We make powder coating equipment and sell it through dealers, who install it beside conveyor booths. We need an electric reciprocator that strokes four automatic powder guns up and down, supplied complete with its guns.

1. Vertical stroke 1,500 mm, with the guns' lowest position no higher than 800 mm above the floor. Speed settable up to 800 mm/s, running continuously for two shifts.
2. Payload 30 kg on the gun bar. Fixed to the floor, it must also survive a 500 N pull on the raised bar.
3. Nozzles at least 600 mm ahead of the base. By hand: even gun spacing from 150 to 190 mm, and tilt of 20° up or down.
4. Each gun charges at 100 kV from a 12 V supply and takes a 12 x 9 mm powder hose, a cable and rinsing air.
5. At most 2,800 mm high and 160 kg. Parked base at most 700 mm wide and 750 mm deep.
6. One person rolls it straight back for cleaning and parks it without tools. With only its guns aboard, raised, it stands unanchored at a 10° tilt. Heavier loads may be fixed to the floor.
7. Overspray is everywhere: electrical enclosures to IP54, powder kept away from the moving works, and no sharp edges where hands or hoses touch.
8. Supply 230 V single phase, 10 A. It connects to our separate control cabinet through a 24-pole connector, which also brings the booth's guard circuit. It needs its own emergency stop, and the guns must not fall when power fails.
9. A dealer's fitter must be able to replace the drive without taking down the upper part of the machine.
10. 120 machines a year, at a works cost of no more than 7,000 dollars. We are a sheet-metal and machining shop. There is money for one dedicated production tool, and long sheet edges are ground by hand, which is dear.

# The design

**What the load asks for**

1. *Moving mass.* I allow about 14 kg for a carriage and 7 kg for the bar with its guns, so 51 kg moves at full payload. The everyday load, guns alone, is 21 kg. The worst bending case is the 500 N pull with the bar at its top, 2,165 mm above the floor.

**Lifting 1.5 m at 800 mm/s**

2. *Roller chain, not a screw.* A screw with 20 mm lead would turn at 2,400 rpm over a long free length and sit in powder. An 08B-1 chain on two 21-tooth sprockets moves 267 mm a turn. Its pull stays below 2 kN (1,140 N peak drive plus 700 N tension), against a standard breaking load of 17.8 kN.

3. *Counterweight inside the mast.* Without one, the drive holds 206 N with guns alone; a 10 kg weight leaves 108 N. The chain's front run carries the carriage outside the guide tube, and its rear run carries the weight inside, so the weight needs no guide of its own. The tube limits its size: at full payload 41 kg, or 402 N, stays unbalanced.

4. *Motor low down.* A motor at the head would save the lower shaft but raise the centre of gravity. I put a 0.75 kW gearmotor, 7.5:1, in the base. It gives 5.1 N m x 7.5 x 0.85 / 0.0426 m = 760 N, against 402 N to hold the load. The rest accelerates it, and the inverter allows 1,140 N briefly. At 1,400 rpm the chain runs at 830 mm/s.

5. *Holding without power.* This worm does not lock itself. The load brings about 402 N x 0.0426 m / 7.5 = 2.3 N m back to the motor, so a spring-applied 8 N m brake holds it.

**A straight path that tolerates powder**

6. *Square tube and plastic rollers.* Profiled rails need a machined face over 2 m long and grease that collects powder. An 80 x 80 x 3 mm S235 tube costs far less. The pull, the load's overhang and the chain tension make about 1.1 kN m at its foot; over 22 cm³ that is 50 MPa. The load alone bends the tube forward by about 1 mm at the top.

7. *Eight acetal rollers.* They run dry on two 6002 bearings each. The front and rear ones stand 260 mm apart in height. The load and a forward pull at the middle of the bar together put about 600 N on the worst. Eccentric axles take up the play.

8. *Ends of travel.* The carriage has 70 mm free past each end before rubber buffers. Limit switches trip at 5 mm. The brake needs about 60 ms, which is 48 mm at full speed, so the buffers share a full-speed stop.

**Getting the guns out through a closed column**

9. *Two side slots.* One wide front slot would face the overspray. Instead an 8 mm steel yoke leaves through a 12 mm slot on each side, with 2 mm of air on both faces. EPDM lips close the slots, and acetal ploughs on the yoke lift them as it passes.

10. *Arms and bar.* Two 15 mm aluminium arms carry a 30 x 1.5 mm stainless bar, 900 mm long. With half the payload at each end it sees 147 N x 0.28 m / 0.91 cm³ = 45 MPa.

11. *Hand settings.* Slit hubs grip the bar for tilt. Each gun has a cross clamp of one saddle and two equal caps, so one screw size sets both spacing and reach.

12. *Hoses.* Each side has one drag chain, 62 x 24 mm inside, for two guns. Its fixed end is at 1,343 mm, close to the middle of the moving end's travel, which keeps the chain short.

**Guns that hold 100 kV**

13. The cascade is potted in epoxy inside an ABS shell. At 480 shells a year, this is where the one production tool goes. Nozzles, sleeves and adapters are turned or milled from acetal.

**Standing, rolling and stopping**

14. *Base.* A folded 2 mm steel plinth runs on four rigid castors, and a toggle clamp presses a rubber foot on the floor. Above 8 kg of added load, two rear lugs take M12 anchors. Ignoring the machine's own weight, the pull puts 500 N x 2.165 m / 0.595 m / 2 = 0.9 kN on each.

15. *Electrics.* A rear housing with a filter fan holds the inverter, contactor, safety relay and interface board. Emergency stop, guard, limit switches and the resistor's thermostat all remove motor torque and brake supply. A wire in the left drag chain earths the carriage, since its rollers insulate it. No two of the board's sockets are alike, so leads cannot be swapped.

**Making 120 a year**

- Sheet parts: laser-cut, folded or welded where needed, then powder coated or zinc plated. No press tools.
- Guide tube, carriage angles, counterweight: sawn and drilled; the counterweight is also grooved.
- Shafts, sprockets, rollers: turned, with keyseats and teeth milled.
- Arms, hubs, clamps: aluminium, milled or turned.
- Edges: small steel parts are tumbled, and flat covers are chamfered on the router. The plinth, drive box and column are too large for either and are ground by hand.
- Bought: gearmotor, encoder, chain, pillow blocks, bearings, castors, drag chains, cascades, switches and control gear.

**Putting it together, and taking it apart**

1. Weld and coat the base; fit castors, floor clamp and braking resistor.
2. Slide the gearmotor in from the rear and screw it up from above.
3. Bolt on the guide tube; lower the carriage over it and the counterweight into it.
4. Fit the head, thread the chain, hang the weight on it through two ports in the tube, and tension the chain.
5. Fit column, switches, control housing and wiring, then the front cover with its seals.
6. Fit arms, bar, drag chains and guns. Slide the guns 70 mm forward before connecting hoses.

To replace the drive, first bring the bar to 1.4 m, where the carriage and counterweight stand level. Both would drop once the chain is open, so a 10 mm locking pin, 280 mm long and supplied loose with the machine, goes through the lower panel's window and the guide tube, 5 mm beneath them. It sticks out past the cover, so the panel can't be closed on it. Next unscrew the gun rack from the yoke, because the bar stands too close in front of the cover. Then take off the front cover and rear hatch, open the chain, disconnect the cables and undo four screws. The opening has no sill, so the unit slides out. The front cover must be divided across, so that its lower part comes off beneath the raised bar and the gun rack stays on; where to divide it has to be worked out, and it costs a joint in the slot seals. A dead motor can't move the bar, so its brake has a hand release behind the rear hatch, to be used with any added load off and a helper holding the bar. With a seized gearbox the rack must still come off, and at any other height the pin can't hold both: it may still go in, but with the carriage or the counterweight already below it, free to drop. How to hold the carriage and counterweight then has to be worked out too.

**Check against the brief**

1. Stroke 1,500 mm, guns from about 700 mm: met. Speed 830 mm/s: met. Two-shift duty: to be tested.
2. Payload: the motor gives 760 N against 402 N, but the gearbox's permitted side load, with up to 2.5 kN at the sprocket, is still to be confirmed. The 500 N pull: the tube holds it when it acts forward at the middle of the bar, with 50 MPa against a yield of 235 MPa. The anchors' 0.9 kN each has still to be compared with what the chosen anchor carries in the dealer's floor; the welded sheet base between them is to be tested. Sideways or at the bar's end it also twists the carriage: to be tested.
3. Reach about 715 mm ahead of the base: met. Even spacing 132 to 215 mm: met. Tilt: slid 70 mm forward, the guns clear the column at 20°; hub grip and hose room are to be tested.
4. 100 kV from 12 V and the connections: provided; insulation to be tested.
5. Height 2,510 mm and parked base about 630 x 672 mm: met. Mass is estimated at 135 kg: to be weighed.
6. Rolling and parking: provided. Tilt is estimated at 11° with guns alone: to be tested, as the margin is small. That is for tipping only. At 10° the slope also pulls with 135 kg x 9.81 x sin 10° = 230 N, and the rubber foot, pressed down with about 250 N, can't be relied on to stop it rolling. It needs a second floor clamp or wheel chocks, neither of which is in the model yet.
7. IP54 parts are chosen for the electrical enclosures: to be tested. Drive box and column are only vented guards with lips at the slots, so how well they keep powder from the moving works is to be tested. The motor's fan draws air in through the slots of the drive box, and powder with it if they were open, so 8 mm filter mats lie behind them; the temperatures of the motor and the braking resistor behind clogged mats are to be tested. Edges are broken in the shop, mostly undrawn: to be checked.
8. Supply: 1.1 kW is about 5 A at unity power factor; the inverter's real input current is to be tested against the 10 A. Connector, guard circuit, emergency stop and brake: provided.
9. Drive replacement: missed. Mast, head and column stay up, but the gun rack and front cover must come off first.
10. Cost: not costed; bought parts and shop hours have to be added up against the 7,000 dollars before release. Tube guide, standard chain and a single mould serve it; hand grinding works against it.

Two compromises remain. With hoses on, the inner guns have practically one reach setting. Heavy loads tie the base down unless the floor has a channel for T-bolts.

I have yet to put the divided cover, the hold for a seized drive and the second floor clamp or wheel chocks into the model below. I won't release it without all three.

design.py (build123d, millimetres) builds the pieces and their assembly, and ends with product, the parts list, where each made piece names the folder of its shop programs. Part 1 of 4:

FILE: design.py
"""Powder coating reciprocator: four guns on a counterweighted, chain-driven carriage, 1500 mm stroke."""
import math

from build123d import *
from build123d.topology import SkipClean


CUT = Mode.SUBTRACT
SIDES = (1, -1)
RIGHT, LEFT, BACK, FRONT, UP, DOWN = (1, 0, 0), (-1, 0, 0), (0, 1, 0), (0, -1, 0), (0, 0, 1), (0, 0, -1)
CLEAR = {3: 3.4, 4: 4.5, 5: 5.5, 6: 6.6, 8: 9, 10: 11}  # clearance holes
CLINCH_HOLE = {3: 4.2, 4: 5.4, 5: 6.4, 6: 8.7}
STANDOFF_HOLE = {3: 4.2, 5: 7.1}
COUNTERSINK = {4: 9, 5: 11.2}  # ISO 10642
SKIN_T, BODY_T, BASE_T, BRACKET_T, PLATE_T, HEAVY_T = 1.2, 1.5, 2, 3, 5, 8  # sheet and plate
EDGE_BREAK = 0.4  # chamfer on the cut edges that a hand or hose meets

# Plinth and drive box
PLINTH_W, PLINTH_D, PLINTH_H, PLINTH_TOP = 600, 620, 83, 95
WHEEL_X, WHEEL_Y, WHEEL_D, CASTOR_H, CASTOR_PITCH = 274, 255, 60, 70, 80
RAIL_W, RAIL_L = 44, 610
CASTOR_HOLES = [(0, s * WHEEL_Y + k * CASTOR_PITCH / 2) for s in SIDES for k in SIDES]
TOGGLE_Y, TOGGLE_OUT, TOGGLE_PIVOT, TOGGLE_CRANK, TOGGLE_WRIST = -78, 16, 100, 92, 60
TOGGLE_HOLES = [(-15, 45), (15, 45)]
TOGGLE_OVER, TOGGLE_STOP, TOGGLE_STOP_H = 1, -5, 18  # the pivot lies off the plunger's axis, so the shut lever is 6 degrees past centre, its back on a stop
TOGGLE_PIVOT_X = TOGGLE_OUT - TOGGLE_OVER
TOGGLE_FOOT_D, TOGGLE_FOOT_H, TOGGLE_SQUEEZE = 14, 8, 1.5  # free, the rubber foot reaches 1.5 below the wheels; on the floor it presses with about 250 N
FLOOR_LUG_X, FLOOR_LUG_W, FLOOR_LUG_L, FLOOR_LUG_H, FLOOR_GAP, FLOOR_BOLT_D, FLOOR_BOLT_AT = 190, 60, 52, 78, 3, 14, 30  # for M12 anchors
BOX_W, BOX_FRONT, BOX_BACK, BOX_H = 440, -215, 310, 225
BOX_TOP = PLINTH_TOP + BOX_H
VENT_L, VENT_H, VENT_Y, VENT_Z, VENT_PITCH, VENT_SLOTS = 246, 78, -32, 140, 19, 10
VENT_HOLES = [(-113, -29), (113, 29)]
HATCH_W, HATCH_H, HATCH_Z = 340, 206, 103
HATCH_HOLES = [(s * 182, z) for s in SIDES for z in (-80, 80)]
VENT_MAT, HATCH_MAT, MAT_T = (VENT_L - 35, VENT_H - 19), (VENT_L - 20, 2 * VENT_H), 8
EARTH_X, EARTH_Z, EARTH_WASHER_T, EARTH_NUT_H = -88, 52, 0.6, 4.7
GUSSET_H = 235
HAND_HOLE, HAND_HOLE_AT = (216, 136), (0, 110)  # in the hood, before the housing's glands
HOOD_HOLES = [(s * 118, k * 60) for s in SIDES for k in SIDES]

# Column
HEIGHT, COLUMN_W, COLUMN_FRONT, COLUMN_SEAM, COLUMN_BACK = 2510, 230, -210, -113, 55
COLUMN_H, WALL_X, COLUMN_R = HEIGHT - BOX_TOP, COLUMN_W / 2, 3
SLOT_W, SLOT_FROM, SLOT_TO, LIP_W, SEAM_GAP = 12, 405, 2357, 18, 0.3
PANEL_W, PANEL_H, PANEL_LAP, PANEL_ZS = 192, 845, 10, (490, 1448)
LATCH_W, LATCH_H = 26, 40
LATCHES = [(s * 66, PANEL_H - 31) for s in SIDES]
COVER_SCREWS = [(s * 64, 2363) for s in SIDES]
BODY_SCREWS = [(s * 25, 2363) for s in SIDES]
CLEAT_Y, CLEAT_H, CLEAT_HOLES = -180, 30, [(-70, 0), (70, 0)]
LUG_X, LUG_Y, LUG_HOLES = 96, 5, [(0, -30), (0, 30)]
LUG_SCREWS, CLEAT_SCREWS = [(s * LUG_X, LUG_Y + y) for s in SIDES for _, y in LUG_HOLES], [(x, CLEAT_Y) for x, _ in CLEAT_HOLES]

# Slot seals
SEAL_X, SEAL_ROOT, SEAL_LIP, SEAL_WALL, SEAL_L = WALL_X - 2 * SKIN_T, -139, 43, 1.5, SLOT_TO - SLOT_FROM + 8
SEAL_Z = (SLOT_FROM + SLOT_TO) / 2
STRIP_Y, STRIP_W, STRIP_T = -150, 15, 3
SEAL_STUDS = [(STRIP_Y, 240 * k) for k in range(-4, 5)]
PLOUGH_X, PLOUGH_T, PLOUGH_L, PLOUGH_FLAT, PLOUGH_SKIN, PLOUGH_H, PLOUGH_NOSE, PLOUGH_NOTCH, PLOUGH_R = 84, 20, 270, 130, 5, 33, 3, 126, 4.5
TONGUE_L, TONGUE_W, PLOUGH_HOLES = 15, 18, [(-19, s * 41) for s in SIDES]

# Chain drive: 08B-1 roller chain on two 21-tooth sprockets
LIFT_RANGE = (-1040, 460)
CHAIN_PITCH, CHAIN_LINKS, CHAIN_ROLLER, CHAIN_DEPTH, TEETH = 12.7, 368, 8.51, 11.8, 21
PITCH_R = CHAIN_PITCH / 2 / math.sin(math.pi / TEETH)
SPROCKET_D, SPROCKET_T, SPROCKET_HUB_D, SPROCKET_HUB_END, SPROCKET_KEY_AT = 91, 7.2, 50, -26, -13
SEAT_R, SEAT_WRAP, FLANK_R, TIP_ANGLE, GRUB_AT = CHAIN_ROLLER / 2 + 0.1, 68, 24, 7.8, SPROCKET_KEY_AT - 3
SHAFT_Y, SHAFT_D, COLLAR_D, JOURNAL_D, STUB_D, SLIP = -96, 25, 32, 20, 12, 0.02
KEY_W, KEY_H, KEY_DEPTH, SPROCKET_KEY_L, GEAR_KEY_L = 8, 7, 4, 22, 63  # DIN 6885
KEYWAY_TO = SHAFT_D / 2 + 3.3
GEAR_X, GEAR_HUB_L, GEAR_FOOT, GEAR_CENTRES, GEAR_FLANGE, GEAR_RATIO = 76, 92, 60, 50, 80, 7.5  # worm gearbox, size 50, with tapped feet
GEAR_HOLES, GEAR_THREAD = [(s * 25, k * 40) for s in SIDES for k in SIDES], 20
GEAR_SCREWS = [(GEAR_X + x, SHAFT_Y + y) for x, y in GEAR_HOLES]
SHAFT_FROM, CIRCLIP_AT, CIRCLIP_D, CIRCLIP_W, STUB_AT, SHAFT_TO = -28, GEAR_X + GEAR_HUB_L / 2, 23.9, 1.3, GEAR_X + 50, GEAR_X + 82
FLANGE_Z = BOX_TOP - BASE_T - HEAVY_T
DRIVE_Z = FLANGE_Z - GEAR_FOOT
FLANGE_W, FLANGE_BACK, RIB_H = 232, 53, 30
CHAIN_WINDOW = (28, 110)
PILLOW_X, PILLOW_H, PILLOW_PITCH, JOURNAL_AT, TOP_SHAFT_L, TOP_COLLAR_TO = 58, 33.3, 95, 45.2, 160, 15  # UCP204
PILLOW_HOLES = [(0, s * PILLOW_PITCH / 2) for s in SIDES]
PILLOW_BOLTS = [(s * PILLOW_X, SHAFT_Y + y) for s in SIDES for _, y in PILLOW_HOLES]

# Guide tube
TUBE_W, TUBE_WALL, TUBE_R, TUBE_L, TUBE_Y = 80, 3, 6, 2080, -38
TUBE_FOOT = BOX_TOP + HEAVY_T
TUBE_TOP = TUBE_FOOT + TUBE_L
TOP_Z = TUBE_TOP + PLATE_T + HEAVY_T + PILLOW_H
RUN_PITCH = (TOP_Z - DRIVE_Z) / ((CHAIN_LINKS - TEETH) / 2)
FOOT_SCREWS = [(s * 62, y) for s in SIDES for y in (-108, 30)]
HEAD_LUG_H, HEAD_LUG_HOLES = 18, [(-25, -10), (12, -10)]  # the key passes either side of a pillow block's nut
# Past each end of the stroke the carriage has 70 free to its buffers. These take 65 J in 20; ribs and head lugs lie 28 and more past their touch.
# The lower pair stands under the carriage's front angles, which carry the yoke and take the chain's pull.
POST_D, POST_L, POST_X, FOOT_POST_Y, HEAD_POST_Y, BUFFER_D, BUFFER_H, FOOT_RIB_H = 30, 20, 61, -80, 5, 40, 40, 32

# Carriage and tensioners
CARRIAGE_Z, CARRIAGE_H, ANGLE_AT, ANGLE_W, ANGLE_T = 1658, 320, 42, 35, 3
ANGLE_L = CARRIAGE_H - 2 * PLATE_T
ROLLER_D, ROLLER_L, ROLLER_BORE, ECCENTRIC = 46, 66, 28, 0.5
ROLLER_AT, TIER_FRONT, TIER_SIDE = (TUBE_W + ROLLER_D) / 2, 130, 102
AXLE_COLLAR_D, AXLE_FLATS, AXLE_FLAT_L, AXLE_BORE = 20, 17, 7, 10.2
AXLE_PLAY = 0.3  # for the way in between the welded angles; the bolt then draws their legs onto the axle
AXLE_END = ANGLE_AT - AXLE_PLAY / 2
SLEEVE_L, SLEEVE_BORE = AXLE_END - ROLLER_L / 2 - 0.2, 15.1
BEARING_6002, BEARING_626 = (15, 20.4, 32, 9), (6, 10.2, 19, 6)  # bore, inner ring, outside, width
SEAT_TIGHT, ANGLE_HOLE, DISTANCE_L = 0.08, 10.5, ROLLER_L - 2 * BEARING_6002[3]
# The two rods lie either side of the chain, in its plane, and bear only pull. The pads, each squeezed by 2, tension the chain to 700 N.
ROD_X, ROD_Y, ROD_L, PAD_L, PADS = 31, SHAFT_Y - PITCH_R, CARRIAGE_H + 30, 31, 2
ANCHOR_W, ANCHOR_H, ANCHOR_D, ANCHOR_EAR, CHAIN_WAY_W, CHAIN_WAY_D, KEEPER_W = 84, 40, 20, 4, 20, 12.2, 42
TOOTH_W, TOOTH_T, TOOTH_ROOT_R = 7, 4, 4
ANCHOR_FACE = ROD_Y - CHAIN_WAY_D / 2
ANCHOR_HOLES = [(-15, 0), (15, 0)]
ANCHOR_ZS = [DRIVE_Z + (111 + 2.5 * s) * RUN_PITCH for s in SIDES]

# Counterweight
WEIGHT_W, WEIGHT_L, WEIGHT_Z = 68, 300, TOP_Z - 109 * RUN_PITCH
WEIGHT_FLOOR = SHAFT_Y + PITCH_R - TUBE_Y + CHAIN_WAY_D / 2
COMB_W, COMB_H, COMB_R, COMB_BACK, COMB_TEETH, COMB_PORT, COMB_SCREW_PORT = CHAIN_WAY_W - 0.2, 18, 5, 11, 12, 25, 14
COMB_ROOT = WEIGHT_FLOOR - CHAIN_WAY_D
COMB_SCREW_Y = COMB_ROOT - COMB_BACK / 2
# Each roller's carrier slides in a slot, and is set to its own tube (72.6 to 75.4 inside) with 0.3 of play at each wall.
# The weight hangs behind the chain, so it leans on the same walls all the time and doesn't knock.
CORNER_D, CORNER_W, CORNER_ROUND, CORNER_BORE, CORNER_AT, CORNER_Z = 30, 8, 2.5, 17, 34.4, 16
CARRIER_AT, CARRIER_T, CARRIER_H, CARRIER_FROM, CARRIER_REACH, CARRIER_THREAD, CARRIER_SET = 5, 12, 22, 4, 50, 10, 1.5
CARRIER_SLOT_AT, CARRIER_PITCH = (-17.5, CARRIER_AT + CARRIER_T / 2), 11
CARRIER_HOLES = [(CARRIER_SLOT_AT[0] + s * CARRIER_PITCH / 2, CARRIER_SLOT_AT[1]) for s in SIDES]
SPACER_D, SPACER_BORE, SPACER_L = 10, 6.2, CARRIER_AT - BEARING_626[3] / 2

# With the bar at 1400, carriage and counterweight end at one level. A pin through the tube, 5 below, then holds both while the chain is open.
# It passes between the chain and the tension rods. Supplied loose and 280 long, it is too long for the lower panel to be closed on it.
LOCK_D, LOCK_X = 10, -15
LOCK_Z = (CARRIAGE_Z - CARRIAGE_H / 2 + WEIGHT_Z - WEIGHT_L / 2 - CORNER_Z - CORNER_D / 2) / 2 - 5 - LOCK_D / 2

# Gun rack
BAR_Y, BAR_Z, BAR_L, BAR_D, BAR_WALL, TILT = -327, 1705, 900, 30, 1.5, 1.5
ARM_X, ARM_T, ARM_H, ARM_THREAD = 135, 15, 116, 20
YOKE_Y = TUBE_Y - ANGLE_AT - ANGLE_W
ARM_L = YOKE_Y - HEAVY_T - BAR_Y
ARM_BORE, ARM_SCREW_ZS = BAR_D + 0.2, (-42, 0, 42)
HUB_D, HUB_T, HUB_BORE, HUB_SLIT, PINCH_AT, PINCH_SEAT, PINCH_BORE = 72, 20, BAR_D + 0.05, 2, 24, 12, 14
HUB_HOLES = [(27 * math.cos(math.radians(a)), 27 * math.sin(math.radians(a))) for a in range(70, 291, 44)]
# One jaw is screwed fast, the other floats under shoulder screws. With 14 N m on their pinch screws the two hubs hold 125 N m.
FAST_JAW, FREE_JAW, SHOULDER_L, SHOULDER_BORE, JAW_PLAY = HUB_HOLES[:3], HUB_HOLES[3:], 16, 11, 0.3
COUNTERBORE_D, COUNTERBORE_H = 9.5, 6
CLAMP_D, CLAMP_RISE, CLAMP_END, CLAMP_GAP, CLAMP_HOLES = 54, 36, 26, 1, [(0, -20.5), (0, 20.5)]
GUN_PITCH = 215
GUN_XS = [(k - 1.5) * GUN_PITCH for k in range(4)]
# Stations along a gun, from the middle of its clamp
TAIL, BODY_BACK, TUBE_END, BODY_STEP, BARREL_END, NOSE_END, SLEEVE_END, GUN_TIP = -96, 347, 382, 424, 526, 575, 614, 630
GUN_SECTIONS = [  # station, width, top, bottom, top radius, bottom radius
    (BODY_BACK, 43, 22.5, -37, 16, 7), (BODY_STEP - 3, 41.5, 21.7, -36.2, 16, 7), (BODY_STEP + 3, 41.3, 21.6, -30.5, 16, 9),
    (506, 39.7, 20.3, -29.7, 17, 10), (516, 39.4, 20.1, -27.5, 18, 13), (BARREL_END, 39, 19.5, -19.5, 19, 19)]
GUN_SLEEVE_D, SLEEVE_GRIP, SLEEVE_CONE, NOZZLE_D, NOZZLE_SLOT = 38, 40, 10, 16, 2
GUN_WALL, NOSE_THREAD, NOSE_PITCH, NOSE_CREST, NOSE_D = 2.5, 33, 1.5, 32.96, 30  # M33 x 1.5 - 6g
HOLDER_T, NOZZLE_FLANGE, SLEEVE_THREAD_L, POWDER_D, POWDER_BORE = 15, 8, 24, 12, 9
HOLDER_SOCKET, HOLDER_SEAL_AT, POWDER_ENTRY = 12, 6, 10  # the powder tube slides 2 either way in the holder's O-ring
LEAD_IN_L, LEAD_IN_ANGLE, LEAD_IN_BLEND, LEAD_IN_TIP = 1.6, 18, 1, 0.3  # ISO 3601-2: the powder tube's way into that O-ring
AIR_D, AIR_BORE, AIR_Y, AIR_ENTRY = 4, 2.5, 9.7, 3  # rinsing air for the electrode
CASCADE_D, CASCADE_Y, CASCADE_FROM, CASCADE_TO, LEAD_Y, LEAD_WAY = 14, -19, 392, 502, -9.7, -12
ADAPTER_END, ADAPTER_Y, ADAPTER_RADII = 406, -7.2, (14, 5)
ADAPTER_STEPS = [(36.4, 52.2, ADAPTER_END), (37.5, 53.6, BODY_BACK + 14)]  # width, height, end
GUN_SCREWS, GUN_SCREW_SEAT, TUBE_GRUB_AT, CASCADE_GRUB_AT = [(-7, 355), (7, 355)], -36.7, 370, 399
PLUG_HEAD, PLUG_L, PLUG_D, PLUG_BORE, SOCKET_THREAD = 4, 32, BAR_D - 2 * BAR_WALL - 0.3, POWDER_D - 0.1, 12
HOSE_BORE, HOSE_STOP, POWDER_STOP = 11.5, 18, 20  # push-in socket for a 12 x 9 powder hose
POWDER_L, AIR_L = (NOSE_END + entry - TAIL - POWDER_STOP for entry in (POWDER_ENTRY, AIR_ENTRY))

# Switches: lower limit, home and upper limit. The limits trip 5 past the stroke, and the flag covers them to the end of the buffers
FLAG_H, FLAG_Y, FLAG_HOLES, SWITCH_X, SWITCH_GAP, TRIP_AT, HOME_AT = 100, -94, [(63, -25), (63, 25)], 95, 2.5, 5, 50
SWITCH_Y = FLAG_Y + 12
SWITCH_ZS = [BAR_Z - FLAG_H / 2 + LIFT_RANGE[0] + z for z in (-TRIP_AT, HOME_AT)] + [BAR_Z + FLAG_H / 2 + LIFT_RANGE[1] + TRIP_AT]

# Drag chains and hose guides
LINK_PITCH, LINK_W, LINK_H, LINKS, LINK_SIDE, LINK_BEND_R, LINK_BEND = 45, 80, 30, 27, 9, 68, 40
SOCKET_H, SOCKET_FRONT, SOCKET_BACK, PIVOT_DROP = 38, -20, 17, 33
DRAG_X = ARM_X + ARM_T + 2 * BRACKET_T + LINK_W / 2
FIXED_END, MOVING_END = (43, 1343), (-226, 1621)
HANGER_Y, HANGER_ZS = -223, (1663, 1690)
GUIDE_R, GUIDE_CHEEK, KNEE_Y, KNEE_Z, LOWER_Z = 152, 23, 33, 604, 583
GUIDE_CENTRE = (FIXED_END[0] + SOCKET_BACK + GUIDE_R, FIXED_END[1] + SOCKET_H / 2)
UPPER_YS, LOWER_YS, GUIDE_SCREW_XS = (13, 33), (0, 15), (-22, 22)

# Rear housing
HOUSING_W, SEAL_T, SEAL_FREE = 200, 1, 1.25
HOUSING_FRONT = COLUMN_BACK
HOUSING = [(HOUSING_FRONT, 860), (120, 860), (235, 745), (235, 474), (221, 460), (HOUSING_FRONT, 460)]
HOUSING_TOP, HOUSING_BACK, HOUSING_FLOOR = HOUSING[0][1], HOUSING[2][0], HOUSING[-1][1]
DOOR_W, DOOR_H, DOOR_Z, LID_W, LID_H, GASKET_T, GASKET_FREE = 160, 236, 609, 194, 262, 2, 3
LID_HOLES = [(s * 88, z) for s in SIDES for z in (-110, 0, 110)]
STOP_AT, ISOLATOR_AT, LID_BOND_AT, BUTTON_HOLE = (-25, 70), (40, 70), (40, 0), 22.3
HIGH_LOOP_Z, LOW_LOOP_Z = 775, 505  # every lead to the lid lies in a loop, and lets it come off by 190 for wiring and service
FILTER_W, FILTER_HOLE, FAN_AT, OUTLET_AT = 109, 92, (0, -62), (115, 748)
DECK_W, DECK_H, DECK_SPACER = 156, 232, 10
DECK_Y = HOUSING_FRONT + DECK_SPACER + BASE_T
DECK_HOLES = [(s * 69, z) for s in SIDES for z in (-107, 20)]
HOUSING_HOLES = [(s * 52, z) for s in SIDES for z in (-90, 105)]
INVERTER_AT, INVERTER_HOLES = (29, -48), [(0, -59), (0, 59)]
DIN_AT, DIN_L, DIN_HOLES = (0, 73), 148, [(-45, 0), (45, 0)]
BREAKER_X, CONTACTOR_X, SUPPLY_X, RELAY_X = -54, -12.5, 28.5, 60
DECK_NUTS = [(x + at[0], y + at[1]) for at, points in ((INVERTER_AT, INVERTER_HOLES), (DIN_AT, DIN_HOLES)) for x, y in points]
BOARD_AT, BOARD_W, BOARD_H, BOARD_T, STANDOFF_L = (-42, -44), 68, 110, 1.6, 10
BOARD_HOLES = [(s * (BOARD_W / 2 - 4.5), k * (BOARD_H / 2 - 4.5)) for s in SIDES for k in SIDES]
BOARD_PLUGS = {"supply": (-19.5, 47), "stop": (-7, 47), "coil": (8.5, 47), "brake": (15, -47), "encoder": (-14, -47), "home": (-26, -19), "upper": (-26, -6),
               "inverter": (26, 28), "controller": (26, -27), "guard": (26, 1), "lower": (-26, -32), "relay": (-26, 20), "fan": (21, 47), "thermostat": (1, -47)}
VH_PITCH, VH_PEG_D, VH_PEG_AT = 3.96, 1.45, (-1.5, 3.4)  # JST VH, shrouded: its peg, from pin 1
BOARD_PEGS = [(BOARD_PLUGS[name][0] - VH_PITCH * (pins - 1) / 2 + VH_PEG_AT[0], BOARD_PLUGS[name][1] + VH_PEG_AT[1]) for name, pins in (("supply", 2), ("brake", 3))]
GLAND_HOLE, MOTOR_GLAND_HOLE, GROMMET_HOLE = 12.2, 16.2, 18
GLANDS = [(-25, 115), (-74, 115), (-48, 141), (40, 115), (72, 115), (8, 115)]  # motor, earth, resistor, brake, encoder, the resistor's thermostat
SENSOR_WAYS, CLIP_AT, CLIP_ZS = [(84, z) for z in (742, 772, 802)], (108, 42), (900, 1290, 1680, 2070)
CONTROL_AT, CONTROL_PLUG, MAINS_AT, MAINS_PLUG = (190, 560), (24, 72), (190, 690), (24, 24)
PLUG_HOLES = [(y, z + s * (size[1] / 2 + 8)) for (y, z), size in ((CONTROL_AT, CONTROL_PLUG), (MAINS_AT, MAINS_PLUG)) for s in SIDES]
RESISTOR_AT, RESISTOR_HOLES, BOND_AT = (-135, 180), [(0, -100), (0, 100)], (190, 635)


# Features that many pieces use
def across(axis, at):
    """The sketch plane square to an axis; its coordinates are the other two, in order."""
    return {"x": Plane.YZ.offset(at), "y": Plane.XZ.offset(-at), "z": Plane.XY.offset(at)}[axis]


def prism(axis, sketch, start, end, mode=Mode.ADD):
    way = Vector({"x": RIGHT, "y": BACK, "z": UP}[axis])
    extrude(across(axis, min(start, end)) * sketch, amount=abs(end - start), dir=way, mode=mode)


def rod(axis, d, start, end, at=((0, 0),), mode=Mode.ADD):
    with BuildSketch() as s:
        with Locations(*at):
            Circle(d / 2)
    prism(axis, s.sketch, start, end, mode)


def holes(axis, d, start, end, at=((0, 0),)):
    rod(axis, d, start, end, at, CUT)


def pad(axis, w, h, start, end, at=((0, 0),), r=0, mode=Mode.ADD):
    with BuildSketch() as s:
        with Locations(*at):
            RectangleRounded(w, h, r) if r else Rectangle(w, h)
    prism(axis, s.sketch, start, end, mode)


def window(axis, w, h, start, end, at=((0, 0),), r=0):
    pad(axis, w, h, start, end, at, r, CUT)


def hexagon(flats, start, end, mode=Mode.ADD):
    with BuildSketch() as s:
        RegularPolygon(flats / 2, 6, major_radius=False)
    prism("z", s.sketch, start, end, mode)


def outline(points):
    """A polygon; a third number rounds that corner."""
    with BuildSketch() as s:
        Polygon(*[p[:2] for p in points], align=None)
        for x, y, r in (p for p in points if len(p) == 3):
            fillet(s.vertices().sort_by_distance((x, y, 0))[0], r)
    return s.sketch


def spun(points, mode=Mode.ADD):
    """Revolves (diameter, z) points about z."""
    revolve(Plane.XZ * outline([(d / 2, *rest) for d, *rest in points]), Axis.Z, mode=mode)


def folded(points, t, r=None):
    """Section of a folded sheet: one face follows the points, the metal lies to their left; r is the inside radius."""
    r, p = r or t, [Vector(*q) for q in points]
    left = [(b - a).normalized().rotate(Axis.Z, 90) for a, b in zip(p, p[1:])]
    near, far = [], []
    for q, m, n in zip(p, left[:1] + left, left + left[-1:]):
        o, turn = q + (m + n) * (t / (1 + m.dot(n))), m.cross(n).Z
        radii = ((), ()) if abs(turn) < 1e-9 else ((r + t,), (r,)) if turn > 0 else ((r,), (r + t,))
        near.append((q.X, q.Y, *radii[0]))
        far.append((o.X, o.Y, *radii[1]))
    return outline(near + far[::-1])


def tapped(d, depth, places):
    """Blind threads, with the tap drill running on three pitches."""
    pitch = {3: 0.5, 4: 0.7, 5: 0.8, 6: 1, 8: 1.25}[d]
    core, end = round(d - pitch + 0.01, 1) / 2, depth + 3 * pitch
    profile = outline([(0, 0), (0, -end - 0.6 * core), (core, -end), (core, -depth), (d / 2, -depth), (d / 2, 0)])
    for place in places:
        revolve(place * (Plane.XZ * profile), place.z_axis, mode=CUT)


def keyseat(length, at, mode=CUT, height=KEY_H):
    with BuildSketch() as s:
        with Locations((0, at)):
            SlotOverall(length, KEY_W, rotation=90)
    prism("x", s.sketch, SHAFT_D / 2 - KEY_DEPTH, SHAFT_D / 2 - KEY_DEPTH + height, mode)


def shifted(points, by):
    return [(u + by[0], v + by[1]) for u, v in points]


def polar(r, degrees, centre=(0, 0)):
    return (centre[0] + r * math.cos(math.radians(degrees)), centre[1] + r * math.sin(math.radians(degrees)))


def on(point, way, x=None):
    """Places a piece's origin on a point with its z along a way."""
    return Location(Plane(point, x_dir=x or (BACK if way[0] else RIGHT), z_dir=way))


# Base
def make_plinth():
    w, d, bend = PLINTH_W / 2, PLINTH_D / 2, 2 * BASE_T
    skirt = PLINTH_H - bend - 1
    with BuildPart() as p:
        prism("y", folded([(w, -PLINTH_H), (w, 0), (-w, 0), (-w, -PLINTH_H)], BASE_T), bend + 1 - d, d - bend - 1)
        prism("x", folded([(d, -PLINTH_H), (d, 0), (-d, 0), (-d, -PLINTH_H)], BASE_T), bend + 1 - w, w - bend - 1)
        for s in SIDES:  # the skirts meet at the corners
            pad("x", PLINTH_D - BASE_T, skirt, s * w, s * (w - BASE_T), [(0, skirt / 2 - PLINTH_H)])
            pad("y", PLINTH_W - bend - 0.2, skirt, s * d, s * (d - BASE_T), [(0, skirt / 2 - PLINTH_H)])
        holes("x", CLINCH_HOLE[4], w - BASE_T, w, shifted(TOGGLE_HOLES, (TOGGLE_Y, -PLINTH_TOP)))
        holes("z", 14, -BASE_T, 0, shifted(RESISTOR_HOLES, RESISTOR_AT))  # the driver's way to the resistor's screws
    return p.part


def make_floor_lug():  # takes an anchor over a washer, or a T-bolt in a floor channel that leaves the base its travel
    with BuildPart() as p:
        prism("x", folded([(0, FLOOR_LUG_H), (0, 0), (FLOOR_LUG_L, 0)], PLATE_T), -FLOOR_LUG_W / 2, FLOOR_LUG_W / 2)
        fillet(p.edges().filter_by(Axis.Z).group_by(Axis.Y)[-1], 10)
        holes("z", FLOOR_BOLT_D, 0, PLATE_T, [(0, FLOOR_BOLT_AT)])
    return p.part


def make_wheel_rail():
    w, h = RAIL_W / 2, PLINTH_TOP - BASE_T - CASTOR_H
    with BuildPart() as p:
        prism("y", folded([(-w, h), (-w, 0), (w, 0), (w, h)], BRACKET_T), -RAIL_L / 2, RAIL_L / 2)
        holes("z", CLINCH_HOLE[6], 0, BRACKET_T, CASTOR_HOLES)
    return p.part


def make_drive_box():
    w, top = BOX_W / 2, (BOX_H - BASE_T, BOX_H)
    with BuildPart() as p:
        prism("y", folded([(w, 0), (w, BOX_H), (-w, BOX_H), (-w, 0)], BASE_T), BOX_FRONT, BOX_BACK)
        for s in SIDES:
            window("x", VENT_L - 34, VENT_H - 18, s * w, s * (w - BASE_T), [(VENT_Y, VENT_Z)], 6)
            holes("x", CLINCH_HOLE[4], s * w, s * (w - BASE_T), [(VENT_Y + s * u, VENT_Z + v) for u, v in VENT_HOLES])
        window("z", *CHAIN_WINDOW, *top, [(0, SHAFT_Y)], 6)
        holes("z", 16, *top, GEAR_SCREWS)
        holes("z", CLEAR[10], *top, FOOT_SCREWS)
        holes("z", 7.5, *top, LUG_SCREWS + CLEAT_SCREWS)
        holes("z", GROMMET_HOLE, *top, GLANDS)
        holes("z", CLINCH_HOLE[4], *top, shifted(RESISTOR_HOLES, RESISTOR_AT))
    return p.part


def box_end():
    w, h = BOX_W / 2 - BASE_T, BOX_H - BASE_T
    prism("y", outline([(-w, 0), (w, 0), (w, h, BASE_T + 0.5), (-w, h, BASE_T + 0.5)]), 0, BASE_T)


def make_box_front():
    with BuildPart() as p:
        box_end()
        holes("y", CLEAR[5], 0, BASE_T, [(EARTH_X, EARTH_Z)])
    return p.part


def make_box_back():
    with BuildPart() as p:
        box_end()
        window("y", HATCH_W, 2 * HATCH_H, 0, BASE_T, r=10)  # no sill: the gearmotor slides out over the plinth
        holes("y", CLINCH_HOLE[4], 0, BASE_T, shifted(HATCH_HOLES, (0, HATCH_Z)))
    return p.part


def make_flange_plate():  # carries the gearmotor and the column between the box's front and the cross rib
    front = BOX_FRONT + BASE_T
    with BuildPart() as p:
        pad("z", FLANGE_W, FLANGE_BACK - front, 0, HEAVY_T, [(0, (FLANGE_BACK + front) / 2)], 3)
        window("z", *CHAIN_WINDOW, 0, HEAVY_T, [(0, SHAFT_Y)], 6)
        holes("z", 8, 0, HEAVY_T, FOOT_SCREWS)
        holes("z", CLEAR[8], 0, HEAVY_T, GEAR_SCREWS)
        holes("z", 6, 0, HEAVY_T, LUG_SCREWS + CLEAT_SCREWS)
    return p.part


def make_cross_rib():
    w = BOX_W / 2 - BASE_T
    with BuildPart() as p:
        prism("y", outline([(-w, -RIB_H), (w, -RIB_H), (w, 0, BASE_T + 1), (-w, 0, BASE_T + 1)]), 0, PLATE_T)
    return p.part


def make_right_gusset():
    out, back, bend = BOX_W / 2 - WALL_X, BOX_BACK - COLUMN_BACK, 2 * BODY_T
    ridge = math.hypot(out, GUSSET_H)
    slope, heel = out / GUSSET_H, (out * GUSSET_H / ridge, out * out / ridge)
    with BuildPart() as flat:  # drawn along its ridge
        prism("z", folded([(0, bend + 1), (0, 0), (bend + 1, 0)], BODY_T), 2, ridge - 12)
        prism("y", outline([(bend, 2), (2 / slope, 2), heel, (12 * slope, ridge - 12), (bend, ridge - 12)]), 0, BODY_T)
        prism("x", outline([(bend, 0.7), (back - 2, 0.7), (back - 2, 2), (bend, ridge - bend)]), 0, BODY_T)
        mirror(about=Plane.YZ, mode=Mode.REPLACE)
    with BuildPart() as p:
        with Locations(Location((out, 0, 0), (0, -math.degrees(math.atan(slope)), 0))):
            add(flat.part)
    return p.part


def make_left_gusset():
    right = make_right_gusset()
    with BuildPart() as p:
        mirror(right, about=Plane.YZ)
    return p.part


def make_hood():  # closes the rear between the gussets
    run = math.hypot(BOX_BACK - COLUMN_BACK, GUSSET_H)
    low, high, notch = BOX_W / 2 - 2.2, WALL_X - 1.1, HOUSING_W / 2 + 0.5
    sill = run * (HOUSING_FLOOR - 1 - BOX_TOP) / GUSSET_H
    half = [(low, 1.65), (high, run - 1.6), (notch, run - 1.6), (notch, sill)]
    with BuildPart() as p:
        prism("z", outline(half + [(-x, y) for x, y in half[::-1]]), -BODY_T, 0)
        window("z", *HAND_HOLE, -BODY_T, 0, [HAND_HOLE_AT], 10)
        holes("z", CLINCH_HOLE[4], -BODY_T, 0, shifted(HOOD_HOLES, HAND_HOLE_AT))
    return p.part


def make_hood_cover():
    with BuildPart() as p:
        pad("z", HAND_HOLE[0] + 40, HAND_HOLE[1] + 20, 0, SKIN_T, r=8)
        holes("z", CLEAR[5], 0, SKIN_T, HOOD_HOLES)
    return p.part


def vent_slots(rows):
    with BuildSketch() as s:
        with GridLocations(VENT_PITCH, VENT_H, VENT_SLOTS, rows):
            SlotOverall(66, 6, rotation=120)
    prism("z", s.sketch, 0, SKIN_T, CUT)


def make_vent_plate():
    with BuildPart() as p:
        pad("z", VENT_L, VENT_H, 0, SKIN_T, r=8)
        vent_slots(1)
        holes("z", CLEAR[4], 0, SKIN_T, VENT_HOLES)
    return p.part


def make_hatch():  # the motor's fan draws through it
    with BuildPart() as p:
        pad("z", HATCH_W + 44, HATCH_H + 14, 0, SKIN_T, r=8)
        vent_slots(2)
        holes("z", CLEAR[5], 0, SKIN_T, HATCH_HOLES)
    return p.part


def make_vent_mat():  # fills the window behind its plate
    with BuildPart() as p:
        pad("z", *VENT_MAT, -MAT_T, 0, r=6)
    return p.part


def make_hatch_mat():
    with BuildPart() as p:
        pad("z", *HATCH_MAT, -MAT_T, 0, r=6)
    return p.part


# Guide tube and head
def make_guide_tube():
    with BuildPart() as p:
        with BuildSketch():
            RectangleRounded(TUBE_W, TUBE_W, TUBE_R)
            RectangleRounded(TUBE_W - 2 * TUBE_WALL, TUBE_W - 2 * TUBE_WALL, TUBE_R - TUBE_WALL, mode=CUT)
        extrude(amount=TUBE_L)
        holes("x", CLEAR[6], -TUBE_W, TUBE_W, shifted(HEAD_LUG_HOLES, (0, TUBE_L)))
        # ports behind the lower panel, through which the counterweight is put on the chain
        holes("y", COMB_PORT, -TUBE_W, 0, [(0, WEIGHT_Z - TUBE_FOOT)])
        holes("x", COMB_SCREW_PORT, 0, TUBE_W, [(COMB_SCREW_Y, WEIGHT_Z - TUBE_FOOT)])
        holes("y", CLEAR[10], -TUBE_W, TUBE_W, [(LOCK_X, LOCK_Z - TUBE_FOOT)])  # for the locking pin
    return p.part


def make_guide_foot():
    with BuildPart() as p:
        pad("z", 156, 168, 0, HEAVY_T, [(0, TUBE_Y - 1)], 12)
        window("z", CHAIN_WINDOW[0], 26, 0, HEAVY_T, [(0, SHAFT_Y + PITCH_R)], 6)
        holes("z", CLEAR[8], 0, HEAVY_T, FOOT_SCREWS)
        holes("z", 15, 0, HEAVY_T, [GEAR_SCREWS[2]])
    return p.part


def make_foot_rib():
    with BuildPart() as p:
        prism("x", outline([(6, 0), (38, 0), (38, 6), (6, FOOT_RIB_H), (0, FOOT_RIB_H), (0, 6)]), -PLATE_T / 2, PLATE_T / 2)
    return p.part


def make_buffer_post():
    return make_ring(POST_D, 8, POST_L)


def make_head_plate():
    front, back, drop = COLUMN_FRONT + SKIN_T, COLUMN_BACK - BODY_T, COVER_SCREWS[0][1] - 15 - TUBE_TOP
    with BuildPart() as p:
        prism("x", folded([(back, drop), (back, PLATE_T), (front, PLATE_T), (front, drop)], PLATE_T), -80, 80)
        window("z", *CHAIN_WINDOW, 0, PLATE_T, [(0, SHAFT_Y)], 6)
        holes("z", CLEAR[10], 0, PLATE_T, PILLOW_BOLTS)
        holes("y", CLINCH_HOLE[6], front, front + PLATE_T, shifted(COVER_SCREWS, (0, -TUBE_TOP)))
        holes("y", CLINCH_HOLE[6], back - PLATE_T, back, shifted(BODY_SCREWS, (0, -TUBE_TOP)))
    return p.part


def make_head_lug():  # tacked to the head plate while it is screwed inside its tube
    front, back = HEAD_LUG_HOLES[0][0] - 8, HEAD_LUG_HOLES[1][0] + 8
    with BuildPart() as p:
        prism("x", outline([(front, 0), (front, -HEAD_LUG_H, 5), (back, -HEAD_LUG_H, 5), (back, 0)]), -HEAVY_T / 2, HEAVY_T / 2)
        holes("x", 6, -HEAVY_T, HEAVY_T, HEAD_LUG_HOLES)
    return p.part


def make_packer():
    with BuildPart() as p:
        pad("z", 40, 128, 0, HEAVY_T, r=4)
        holes("z", CLEAR[10], 0, HEAVY_T, PILLOW_HOLES)
    return p.part


# Shafts and sprockets
def make_drive_shaft():
    d, stub, gear = SHAFT_D - SLIP, STUB_D - SLIP, GEAR_X - GEAR_HUB_L / 2
    with BuildPart() as p:
        rod("z", d, SHAFT_FROM, STUB_AT)
        chamfer(p.edges().filter_by(GeomType.CIRCLE), 1)
        rod("z", stub, STUB_AT, SHAFT_TO)
        chamfer(p.edges().sort_by(Axis.Z)[-1], 1)
        rod("z", COLLAR_D, SPROCKET_T / 2, gear)
        spun([(CIRCLIP_D, CIRCLIP_AT), (COLLAR_D, CIRCLIP_AT), (COLLAR_D, CIRCLIP_AT + CIRCLIP_W), (CIRCLIP_D, CIRCLIP_AT + CIRCLIP_W)], CUT)  # DIN 471
        keyseat(SPROCKET_KEY_L, SPROCKET_KEY_AT)
        keyseat(GEAR_KEY_L, GEAR_X)
    return p.part


def make_top_shaft():
    with BuildPart() as p:
        rod("z", SHAFT_D - SLIP, -JOURNAL_AT, JOURNAL_AT)
        chamfer(p.edges().filter_by(GeomType.CIRCLE), 0.5)
        rod("z", JOURNAL_D - SLIP, -TOP_SHAFT_L / 2, TOP_SHAFT_L / 2)
        chamfer([p.edges().sort_by(Axis.Z)[k] for k in (0, -1)], 1)
        rod("z", COLLAR_D, SPROCKET_T / 2, TOP_COLLAR_TO)
        keyseat(SPROCKET_KEY_L, SPROCKET_KEY_AT)
    return p.part


def make_sprocket():  # ISO 606 08B-1
    step = 360 / TEETH
    with BuildPart() as p:
        with BuildSketch(Plane.XY.offset(-SPROCKET_T / 2)):
            with BuildLine():
                for a in (k * step for k in range(TEETH)):
                    roots = [polar(SEAT_R, a + 180 + turn, polar(PITCH_R, a)) for turn in (SEAT_WRAP, 0, -SEAT_WRAP)]
                    tips = [polar(SPROCKET_D / 2, a + turn) for turn in (-TIP_ANGLE, TIP_ANGLE, step - TIP_ANGLE)]
                    RadiusArc(tips[0], roots[0], -FLANK_R)
                    ThreePointArc(*roots)
                    RadiusArc(roots[2], tips[1], -FLANK_R)
                    RadiusArc(tips[1], tips[2], -SPROCKET_D / 2)
            make_face()
        extrude(amount=SPROCKET_T)
        for s in SIDES:  # the teeth taper to lead the chain on
            spun([(SPROCKET_D - 10, s * SPROCKET_T / 2), (SPROCKET_D + 2, s * SPROCKET_T / 2), (SPROCKET_D + 2, s * (SPROCKET_T / 2 - 1.2))], CUT)
        rod("z", SPROCKET_HUB_D, SPROCKET_HUB_END, 0)
        holes("z", SHAFT_D, SPROCKET_HUB_END, SPROCKET_T)
        chamfer([e for e in p.edges().filter_by(GeomType.CIRCLE) if abs(e.radius - SHAFT_D / 2) < 0.01], 0.8)
        window("z", KEYWAY_TO, KEY_W, SPROCKET_HUB_END, SPROCKET_T, [(KEYWAY_TO / 2, 0)])
        holes("y", 6, 0, SPROCKET_HUB_D, [(0, GRUB_AT)])
    return p.part


# Carriage
def make_carriage_angle():
    with BuildPart() as p:
        prism("z", outline([(0, 0), (ANGLE_W, 0), (ANGLE_W, ANGLE_T), (ANGLE_T, ANGLE_T), (ANGLE_T, ANGLE_W), (0, ANGLE_W)]), -ANGLE_L / 2, ANGLE_L / 2)
        holes("x", ANGLE_HOLE, 0, ANGLE_T, [(ROLLER_AT - ANGLE_AT, s * TIER_FRONT) for s in SIDES])
        holes("y", ANGLE_HOLE, 0, ANGLE_T, [(ROLLER_AT - ANGLE_AT, s * TIER_SIDE) for s in SIDES])
    return p.part


def make_carriage_plate():
    w, chain = ANGLE_AT + ANGLE_W, ROD_Y - TUBE_Y
    half = [(ROD_X + 17, chain - 17, 6), (ROD_X + 19, -w - 3, 10), (w, -ANGLE_AT - 6, 5), (w, w, 25)]
    with BuildPart() as p:
        prism("z", outline(half + [(-x, y, r) for x, y, r in half[::-1]]), -PLATE_T / 2, PLATE_T / 2)
        window("z", 2 * ANGLE_AT, 2 * ANGLE_AT, -PLATE_T, PLATE_T, r=4)
        window("z", 24, 18, -PLATE_T, PLATE_T, [(0, chain)], 3)
        with BuildSketch():  # the tension rods slide in from the front
            with Locations(*[(s * ROD_X, chain - 14) for s in SIDES]):
                SlotCenterToCenter(28, 10.5, rotation=90)
        extrude(amount=PLATE_T, both=True, mode=CUT)
    return p.part


def make_yoke():
    with BuildPart() as p:
        pad("y", 2 * (ARM_X + ARM_T), ARM_H, -HEAVY_T, 0, r=2)
        window("y", 56, 64, -HEAVY_T, 0, r=12)
        holes("y", CLEAR[8], -HEAVY_T, 0, [(s * (ARM_X + ARM_T / 2), z) for s in SIDES for z in ARM_SCREW_ZS])
        holes("y", 4, -HEAVY_T, 0, [(s * (PLOUGH_X + x), z) for s in SIDES for x, z in PLOUGH_HOLES])
        holes("y", CLEAR[5], -HEAVY_T, 0, FLAG_HOLES)
    return p.part


def make_seal_plough():  # its noses run behind the slot seal's lip and lift it clear over the yoke
    half = [(PLOUGH_L / 2, -PLOUGH_H), (PLOUGH_L / 2, PLOUGH_NOSE - PLOUGH_H), (PLOUGH_FLAT / 2, 0, 60)]
    with BuildPart() as p:
        prism("x", outline(half + [(-y, *rest) for y, *rest in half[::-1]]), -PLOUGH_T / 2, PLOUGH_T / 2)
        window("x", PLOUGH_NOTCH, 2 * PLOUGH_H, -PLOUGH_T, PLOUGH_T, [(0, -PLOUGH_SKIN - PLOUGH_H)], PLOUGH_R)
        pad("x", TONGUE_W, PLOUGH_SKIN, -PLOUGH_T / 2 - TONGUE_L, 0, [(y, -PLOUGH_SKIN / 2) for _, y in PLOUGH_HOLES])  # the screws lie out of the lip's way
        with Locations(*PLOUGH_HOLES):
            CounterSinkHole(CLEAR[4] / 2, COUNTERSINK[4] / 2, PLOUGH_SKIN, 90)
    return p.part


def make_switch_flag():
    foot, web = FLAG_HOLES[0][0] - 7, SWITCH_X - 13
    with BuildPart() as p:
        prism("z", folded([(foot, YOKE_Y), (web, YOKE_Y), (web, FLAG_Y - BRACKET_T), (SWITCH_X + 6, FLAG_Y - BRACKET_T)], BRACKET_T), -FLAG_H / 2, FLAG_H / 2)
        holes("y", 5, YOKE_Y, YOKE_Y + BRACKET_T, FLAG_HOLES)
    return p.part


def make_roller():
    _, _, seat, width = BEARING_6002
    with BuildPart() as p:
        Cylinder(ROLLER_D / 2, ROLLER_L)
        holes("z", ROLLER_BORE, -ROLLER_L, ROLLER_L)
        for s in SIDES:
            holes("z", seat - SEAT_TIGHT, s * (ROLLER_L / 2 - width), s * ROLLER_L)
        ends = p.edges().group_by(Axis.Z)
        chamfer(ends[0] + ends[-1], 0.5)
    return p.part


def make_roller_axle():  # turned by its flats, its eccentric bore takes up the play
    with BuildPart() as p:
        Cylinder((BEARING_6002[0] - SLIP / 2) / 2, 2 * AXLE_END)  # g6: the outer rings turn, the inner rings slide on
        chamfer(p.edges().sort_by(Axis.Z)[-1], 0.5)
        rod("z", AXLE_COLLAR_D, -AXLE_END, -ROLLER_L / 2)
        window("z", 4, AXLE_COLLAR_D, -AXLE_END, AXLE_FLAT_L - AXLE_END, [(s * (AXLE_FLATS / 2 + 2), 0) for s in SIDES])
        holes("z", AXLE_BORE, -AXLE_END, AXLE_END, [(-ECCENTRIC, 0)])
    return p.part


def make_ring(outside, bore, length):
    with BuildPart() as p:
        with BuildSketch():
            Circle(outside / 2)
            Circle(bore / 2, mode=CUT)
        extrude(amount=length)
    return p.part


def make_roller_sleeve():
    return make_ring(AXLE_COLLAR_D, SLEEVE_BORE, SLEEVE_L)


def make_distance_tube():  # between a roller's two inner rings
    return make_ring(AXLE_COLLAR_D, SLEEVE_BORE, DISTANCE_L)


def make_chain_anchor():  # a crosshead; three teeth with round roots stand between the chain's rollers
    with BuildPart() as p:
        pad("z", ANCHOR_W, ANCHOR_H, -ANCHOR_D, ANCHOR_EAR, r=2)
        window("z", KEEPER_W + 1, 2 * ANCHOR_H, 0, ANCHOR_EAR)
        window("z", CHAIN_WAY_W, 2 * ANCHOR_H, -CHAIN_WAY_D, 0)
        pad("z", TOOTH_W, TOOTH_T, -CHAIN_WAY_D, 0, [(0, k * CHAIN_PITCH) for k in (-1, 0, 1)])
        fillet(p.edges().filter_by(Axis.X).group_by(SortBy.LENGTH)[0].group_by(Axis.Z)[0], TOOTH_ROOT_R)
        holes("z", 5, -ANCHOR_D, 0, ANCHOR_HOLES)
        holes("y", CLEAR[10], -ANCHOR_H, ANCHOR_H, [(s * ROD_X, -CHAIN_WAY_D / 2) for s in SIDES])
    return p.part


def make_chain_keeper():  # shuts the chain in
    with BuildPart() as p:
        pad("z", KEEPER_W, ANCHOR_H, 0, BRACKET_T, r=3)
        holes("z", CLEAR[5], 0, BRACKET_T, ANCHOR_HOLES)
    return p.part


# Counterweight
def carrier_places():
    """Two roller carriers lie on one diagonal of the upper end, and two on the other diagonal of the lower."""
    return [Rot(0, flip, 0) * Location((0, 0, WEIGHT_L / 2), (0, 0, turn)) for flip in (0, 180) for turn in (45, 225)]


def make_counterweight():
    with BuildPart() as p:
        Box(WEIGHT_W, WEIGHT_W, WEIGHT_L)
        window("z", CHAIN_WAY_W, WEIGHT_W, -WEIGHT_L, WEIGHT_L, [(0, WEIGHT_FLOOR - WEIGHT_W / 2)])
        with Locations(on((WEIGHT_W / 2, COMB_SCREW_Y, 0), RIGHT)):
            CounterSinkHole(CLEAR[5] / 2, COUNTERSINK[5] / 2, WEIGHT_W / 2, 90)
        tapped(5, CARRIER_THREAD, [f * Pos(*q) for f in carrier_places() for q in CARRIER_HOLES])
    return p.part


def make_chain_comb():  # two teeth astride one roller; it and its screw have room to come out only at the tube's ports
    with BuildPart() as p:
        pad("z", COMB_W, COMB_H, -COMB_BACK, 0, r=COMB_R)
        pad("z", TOOTH_W, TOOTH_T, 0, COMB_TEETH, [(0, s * CHAIN_PITCH / 2) for s in SIDES], 1)
        holes("x", 5, -COMB_W, COMB_W, [(0, -COMB_BACK / 2)])
    return p.part


def make_roller_carrier():
    near, far = CARRIER_AT, CARRIER_AT + CARRIER_T
    with BuildPart() as p:
        with BuildSketch():
            Polygon((near - CARRIER_REACH, near), (-CARRIER_FROM, near), (-CARRIER_FROM, far), (far - CARRIER_REACH, far), align=None)
            with Locations(CARRIER_SLOT_AT):
                SlotCenterToCenter(CARRIER_PITCH + 2 * CARRIER_SET, CLEAR[5], mode=CUT)
        extrude(amount=CARRIER_H)
        holes("y", 6, near, far, [(-CORNER_AT, CORNER_Z)])
    return p.part


def make_corner_roller():
    with BuildPart() as p:
        Cylinder(CORNER_D / 2, CORNER_W)
        fillet(p.edges().filter_by(GeomType.CIRCLE), CORNER_ROUND)
        holes("z", CORNER_BORE, -CORNER_W, CORNER_W)
        holes("z", BEARING_626[2] - SEAT_TIGHT, -BEARING_626[3] / 2, CORNER_W)
        chamfer(p.edges().group_by(Axis.Z)[-1].sort_by(SortBy.RADIUS)[0], 0.5)
    return p.part


def make_corner_spacer():
    return make_ring(SPACER_D, SPACER_BORE, SPACER_L)

# Column
def make_column_body():
    lip, wall = WALL_X - LIP_W, (COLUMN_BACK - BODY_T, COLUMN_BACK)
    half = [(lip, COLUMN_SEAM), (WALL_X, COLUMN_SEAM), (WALL_X, COLUMN_BACK)]
    with BuildPart() as p:
        prism("z", folded(half + [(-x, y) for x, y in half[::-1]], BODY_T, COLUMN_R), 0, COLUMN_H)
        holes("x", CLINCH_HOLE[5], -WALL_X, WALL_X, shifted(bracket_screws(), (0, -BOX_TOP)))
        holes("y", CLINCH_HOLE[5], *wall, shifted(HOUSING_HOLES, (0, DOOR_Z - BOX_TOP)))
        holes("y", 8, *wall, shifted(BODY_SCREWS, (0, -BOX_TOP)))
        holes("y", 22, *wall, shifted(SENSOR_WAYS, (0, -BOX_TOP)))  # clear of the glands' nuts
    return p.part


def bracket_screws():
    return [(y, FIXED_END[1]) for y in UPPER_YS] + [(y, LOWER_Z) for y in LOWER_YS]


def make_body_cap():
    with BuildPart() as p:
        pad("z", COLUMN_W - 2 * BODY_T, COLUMN_BACK - COLUMN_SEAM - 2 * BODY_T, -BODY_T, 0, [(0, (COLUMN_BACK + COLUMN_SEAM) / 2)], COLUMN_R + 0.3)
        pad("z", COLUMN_W - 2 * LIP_W - 0.6, 10, -BODY_T, 0, [(0, COLUMN_SEAM + 5)])
    return p.part


def make_column_lug():
    wall = WALL_X - BODY_T - LUG_X
    with BuildPart() as p:
        prism("y", folded([(-11, 0), (wall, 0), (wall, 30)], BRACKET_T), -43, 43)
        holes("z", 7.5, 0, BRACKET_T, LUG_HOLES)
    return p.part


def make_switch_bracket():
    wall = WALL_X - BODY_T - SWITCH_X
    with BuildPart() as p:
        prism("z", folded([(-9.5, 0), (wall, 0), (wall, 25)], BASE_T), -18, 18)
        with BuildSketch() as s:  # the switching point is set within 5 mm either way
            SlotCenterToCenter(10, 12.4, rotation=90)
        prism("y", s.sketch, 0, BASE_T, CUT)
    return p.part


def make_seal_carrier():  # its studs are pressed in, then it is spot-welded inside the cover
    with BuildPart() as p:
        pad("x", STRIP_W, SEAL_L, -SKIN_T / 2, SKIN_T / 2, [(STRIP_Y, 0)], 1)
        holes("x", 4, -SKIN_T, SKIN_T, SEAL_STUDS)
    return p.part


def make_seal_strip():  # clamps the slot seal's foot to its carrier
    with BuildPart() as p:
        pad("x", STRIP_W, SEAL_L, -STRIP_T / 2, STRIP_T / 2, [(STRIP_Y, 0)])
        holes("x", CLEAR[5], -STRIP_T, STRIP_T, SEAL_STUDS)
    return p.part


def make_front_cover():
    edge = COLUMN_SEAM - SEAM_GAP
    with BuildPart() as p:
        prism("z", folded([(-WALL_X, edge), (-WALL_X, COLUMN_FRONT), (WALL_X, COLUMN_FRONT), (WALL_X, edge)], SKIN_T, COLUMN_R), 0, COLUMN_H)
        window("x", 2 * SLOT_W, SLOT_TO - SLOT_FROM, -WALL_X, WALL_X, [(COLUMN_SEAM, (SLOT_FROM + SLOT_TO) / 2 - BOX_TOP)], 2)
        window("y", PANEL_W - 2 * PANEL_LAP, PANEL_H - 2 * PANEL_LAP, COLUMN_FRONT, COLUMN_FRONT + SKIN_T, [(0, z + PANEL_H / 2 - BOX_TOP) for z in PANEL_ZS], 1)
        holes("y", 8, COLUMN_FRONT, COLUMN_FRONT + SKIN_T, shifted(COVER_SCREWS, (0, -BOX_TOP)))
    return p.part


def make_cover_cap():
    w, front, edge = WALL_X - SKIN_T, COLUMN_FRONT + SKIN_T, COLUMN_SEAM - SEAM_GAP
    with BuildPart() as p:
        prism("z", outline([(-w, edge), (-w, front, COLUMN_R + 0.3), (w, front, COLUMN_R + 0.3), (w, edge)]), -SKIN_T, 0)
    return p.part


def make_cover_cleat():  # drops over two screw heads on the drive box
    w = WALL_X - SKIN_T
    with BuildPart() as p:
        prism("y", folded([(-w, CLEAT_H), (-w, 0), (w, 0), (w, CLEAT_H)], BASE_T), -12, 12)
        holes("z", CLEAR[10], 0, BASE_T, CLEAT_HOLES)
    return p.part


def make_service_panel():
    with BuildPart() as p:
        pad("y", PANEL_W, PANEL_H, -SKIN_T, 0, [(0, PANEL_H / 2)], 2)
        window("y", LATCH_W, LATCH_H, -SKIN_T, 0, LATCHES, 1)
    return p.part


def make_panel_hook():  # hooks behind the sill of the cover's window
    knee, w = PANEL_LAP + 4 * SKIN_T, PANEL_W / 2 - PANEL_LAP - 1
    with BuildPart() as p:
        prism("x", folded([(0, knee + 22), (0, knee), (3, knee - 12)], SKIN_T), -w, w)
    return p.part


# Gun rack
def hanger_screws():
    return [(HANGER_Y - BAR_Y, z - BAR_Z) for z in HANGER_ZS]


def make_arm():
    with BuildPart() as p:
        with BuildSketch():
            Circle(ARM_H / 2)
            Rectangle(ARM_L, ARM_H, align=(Align.MIN, Align.CENTER))
        extrude(amount=ARM_T / 2, both=True)
        holes("z", ARM_BORE, -ARM_T, ARM_T)
        holes("z", 5, -ARM_T, ARM_T, HUB_HOLES)
        holes("z", 6, -ARM_T, ARM_T, hanger_screws())
        tapped(8, ARM_THREAD, [on((ARM_L, z, 0), RIGHT) for z in ARM_SCREW_ZS])
    return p.part


def make_clamp_hub():
    with BuildPart() as p:
        rod("z", HUB_D, 0, HUB_T)
        holes("z", HUB_BORE, 0, HUB_T)
        chamfer(p.edges().filter_by(GeomType.CIRCLE), 1)
        with Locations(Plane.XY.offset(HUB_T)):
            with Locations(*FAST_JAW):
                CounterBoreHole(CLEAR[5] / 2, COUNTERBORE_D / 2, COUNTERBORE_H)
            with Locations(*FREE_JAW):
                CounterBoreHole(CLEAR[6] / 2, SHOULDER_BORE / 2, HUB_T - SHOULDER_L + JAW_PLAY)
        # slit and pinch screw, behind the crossbar
        window("z", HUB_D, HUB_SLIT, 0, HUB_T, [(HUB_D / 2, 0)])
        holes("y", 8, 0, HUB_D, [(PINCH_AT, HUB_T / 2)])
        holes("y", CLEAR[8], -HUB_D, 0, [(PINCH_AT, HUB_T / 2)])
        holes("y", PINCH_BORE, -HUB_D, -PINCH_SEAT, [(PINCH_AT, HUB_T / 2)])
    return p.part


def make_crossbar():
    with BuildPart() as p:
        rod("z", BAR_D, 0, BAR_L)
        holes("z", BAR_D - 2 * BAR_WALL, 0, BAR_L)
        chamfer(p.edges().filter_by(GeomType.CIRCLE), EDGE_BREAK)
    return p.part


def make_gun_tube():
    return make_ring(BAR_D, BAR_D - 2 * BAR_WALL, TUBE_END - TAIL)


def make_clamp_cap():
    with BuildPart() as p:
        rod("z", CLAMP_D, CLAMP_GAP / 2, CLAMP_END)
        chamfer(p.edges().sort_by(Axis.Z)[-1], 1.5)
        holes("x", HUB_BORE, -CLAMP_D, CLAMP_D)
        with Locations(Plane.XY.offset(CLAMP_END)), Locations(*CLAMP_HOLES):
            CounterBoreHole(CLEAR[5] / 2, COUNTERBORE_D / 2, COUNTERBORE_H)
    return p.part


def make_clamp_saddle():
    with BuildPart() as p:
        rod("z", CLAMP_D, CLAMP_GAP / 2, CLAMP_RISE - CLAMP_GAP / 2)
        holes("x", HUB_BORE, -CLAMP_D, CLAMP_D)
        holes("y", HUB_BORE, -CLAMP_D, CLAMP_D, [(0, CLAMP_RISE)])
        holes("z", 5, 0, CLAMP_RISE, CLAMP_HOLES + [q[::-1] for q in CLAMP_HOLES])
    return p.part


# Guns: z runs toward the nozzle, y is up
def gun_shell(inset, mode):
    """Lofts the body's sections; top and bottom fall away from the parting line."""
    sections = []
    for k, (z, w, top, low, crown, r) in enumerate(GUN_SECTIONS):
        half = [(w / 2 - inset, low + inset + 0.3, r - inset), (w / 2 - inset, top - inset - 0.3, crown - inset)]
        sections.append(Plane.XY.offset(z - inset * k / 5) * outline([(0, low + inset), *half, (0, top - inset), *[(-x, y, q) for x, y, q in half[::-1]]]))
    loft(sections, ruled=True, mode=mode)


def gun_hollow(mode, gap=0):
    gun_shell(GUN_WALL + gap, mode)
    bore = NOSE_D - 2 * (GUN_WALL + gap)
    spun([(0, BARREL_END - 5), (bore + 0.4, BARREL_END - 5), (bore - 1, NOSE_END), (0, NOSE_END)], mode)


def gun_moulding():
    with BuildPart() as p:
        gun_shell(0, Mode.ADD)
        for s in SIDES:  # sunken side panels
            with BuildSketch(Plane((s * 20.15, 0, BODY_STEP), BACK, (s, 0, 0.01))) as panel:
                add(outline([(-18, s * 7, 2), (1, s * 7, 2), (1, s * 79, 2), (-18, s * 69, 2)][::s]))
            extrude(panel.sketch, amount=2, mode=CUT)
        # threaded nose
        spun([(0, BARREL_END), (GUN_SLEEVE_D, BARREL_END), (NOSE_D, BARREL_END + 0.4), (NOSE_D, BARREL_END + 4), (NOSE_CREST, BARREL_END + 5.5),
              (NOSE_CREST, BARREL_END + 19), (NOSE_D, BARREL_END + 20.5), (NOSE_D - 1, NOSE_END), (0, NOSE_END)])
        gun_hollow(CUT)
    return p.part


def make_gun_body():
    with BuildPart() as p:
        add(gun_moulding())
        with Locations(*[on((x, GUN_SCREW_SEAT, z), FRONT) for x, z in GUN_SCREWS]):
            CounterSinkHole(CLEAR[3] / 2, 3.4, GUN_WALL + 1, 90)
    return p.part
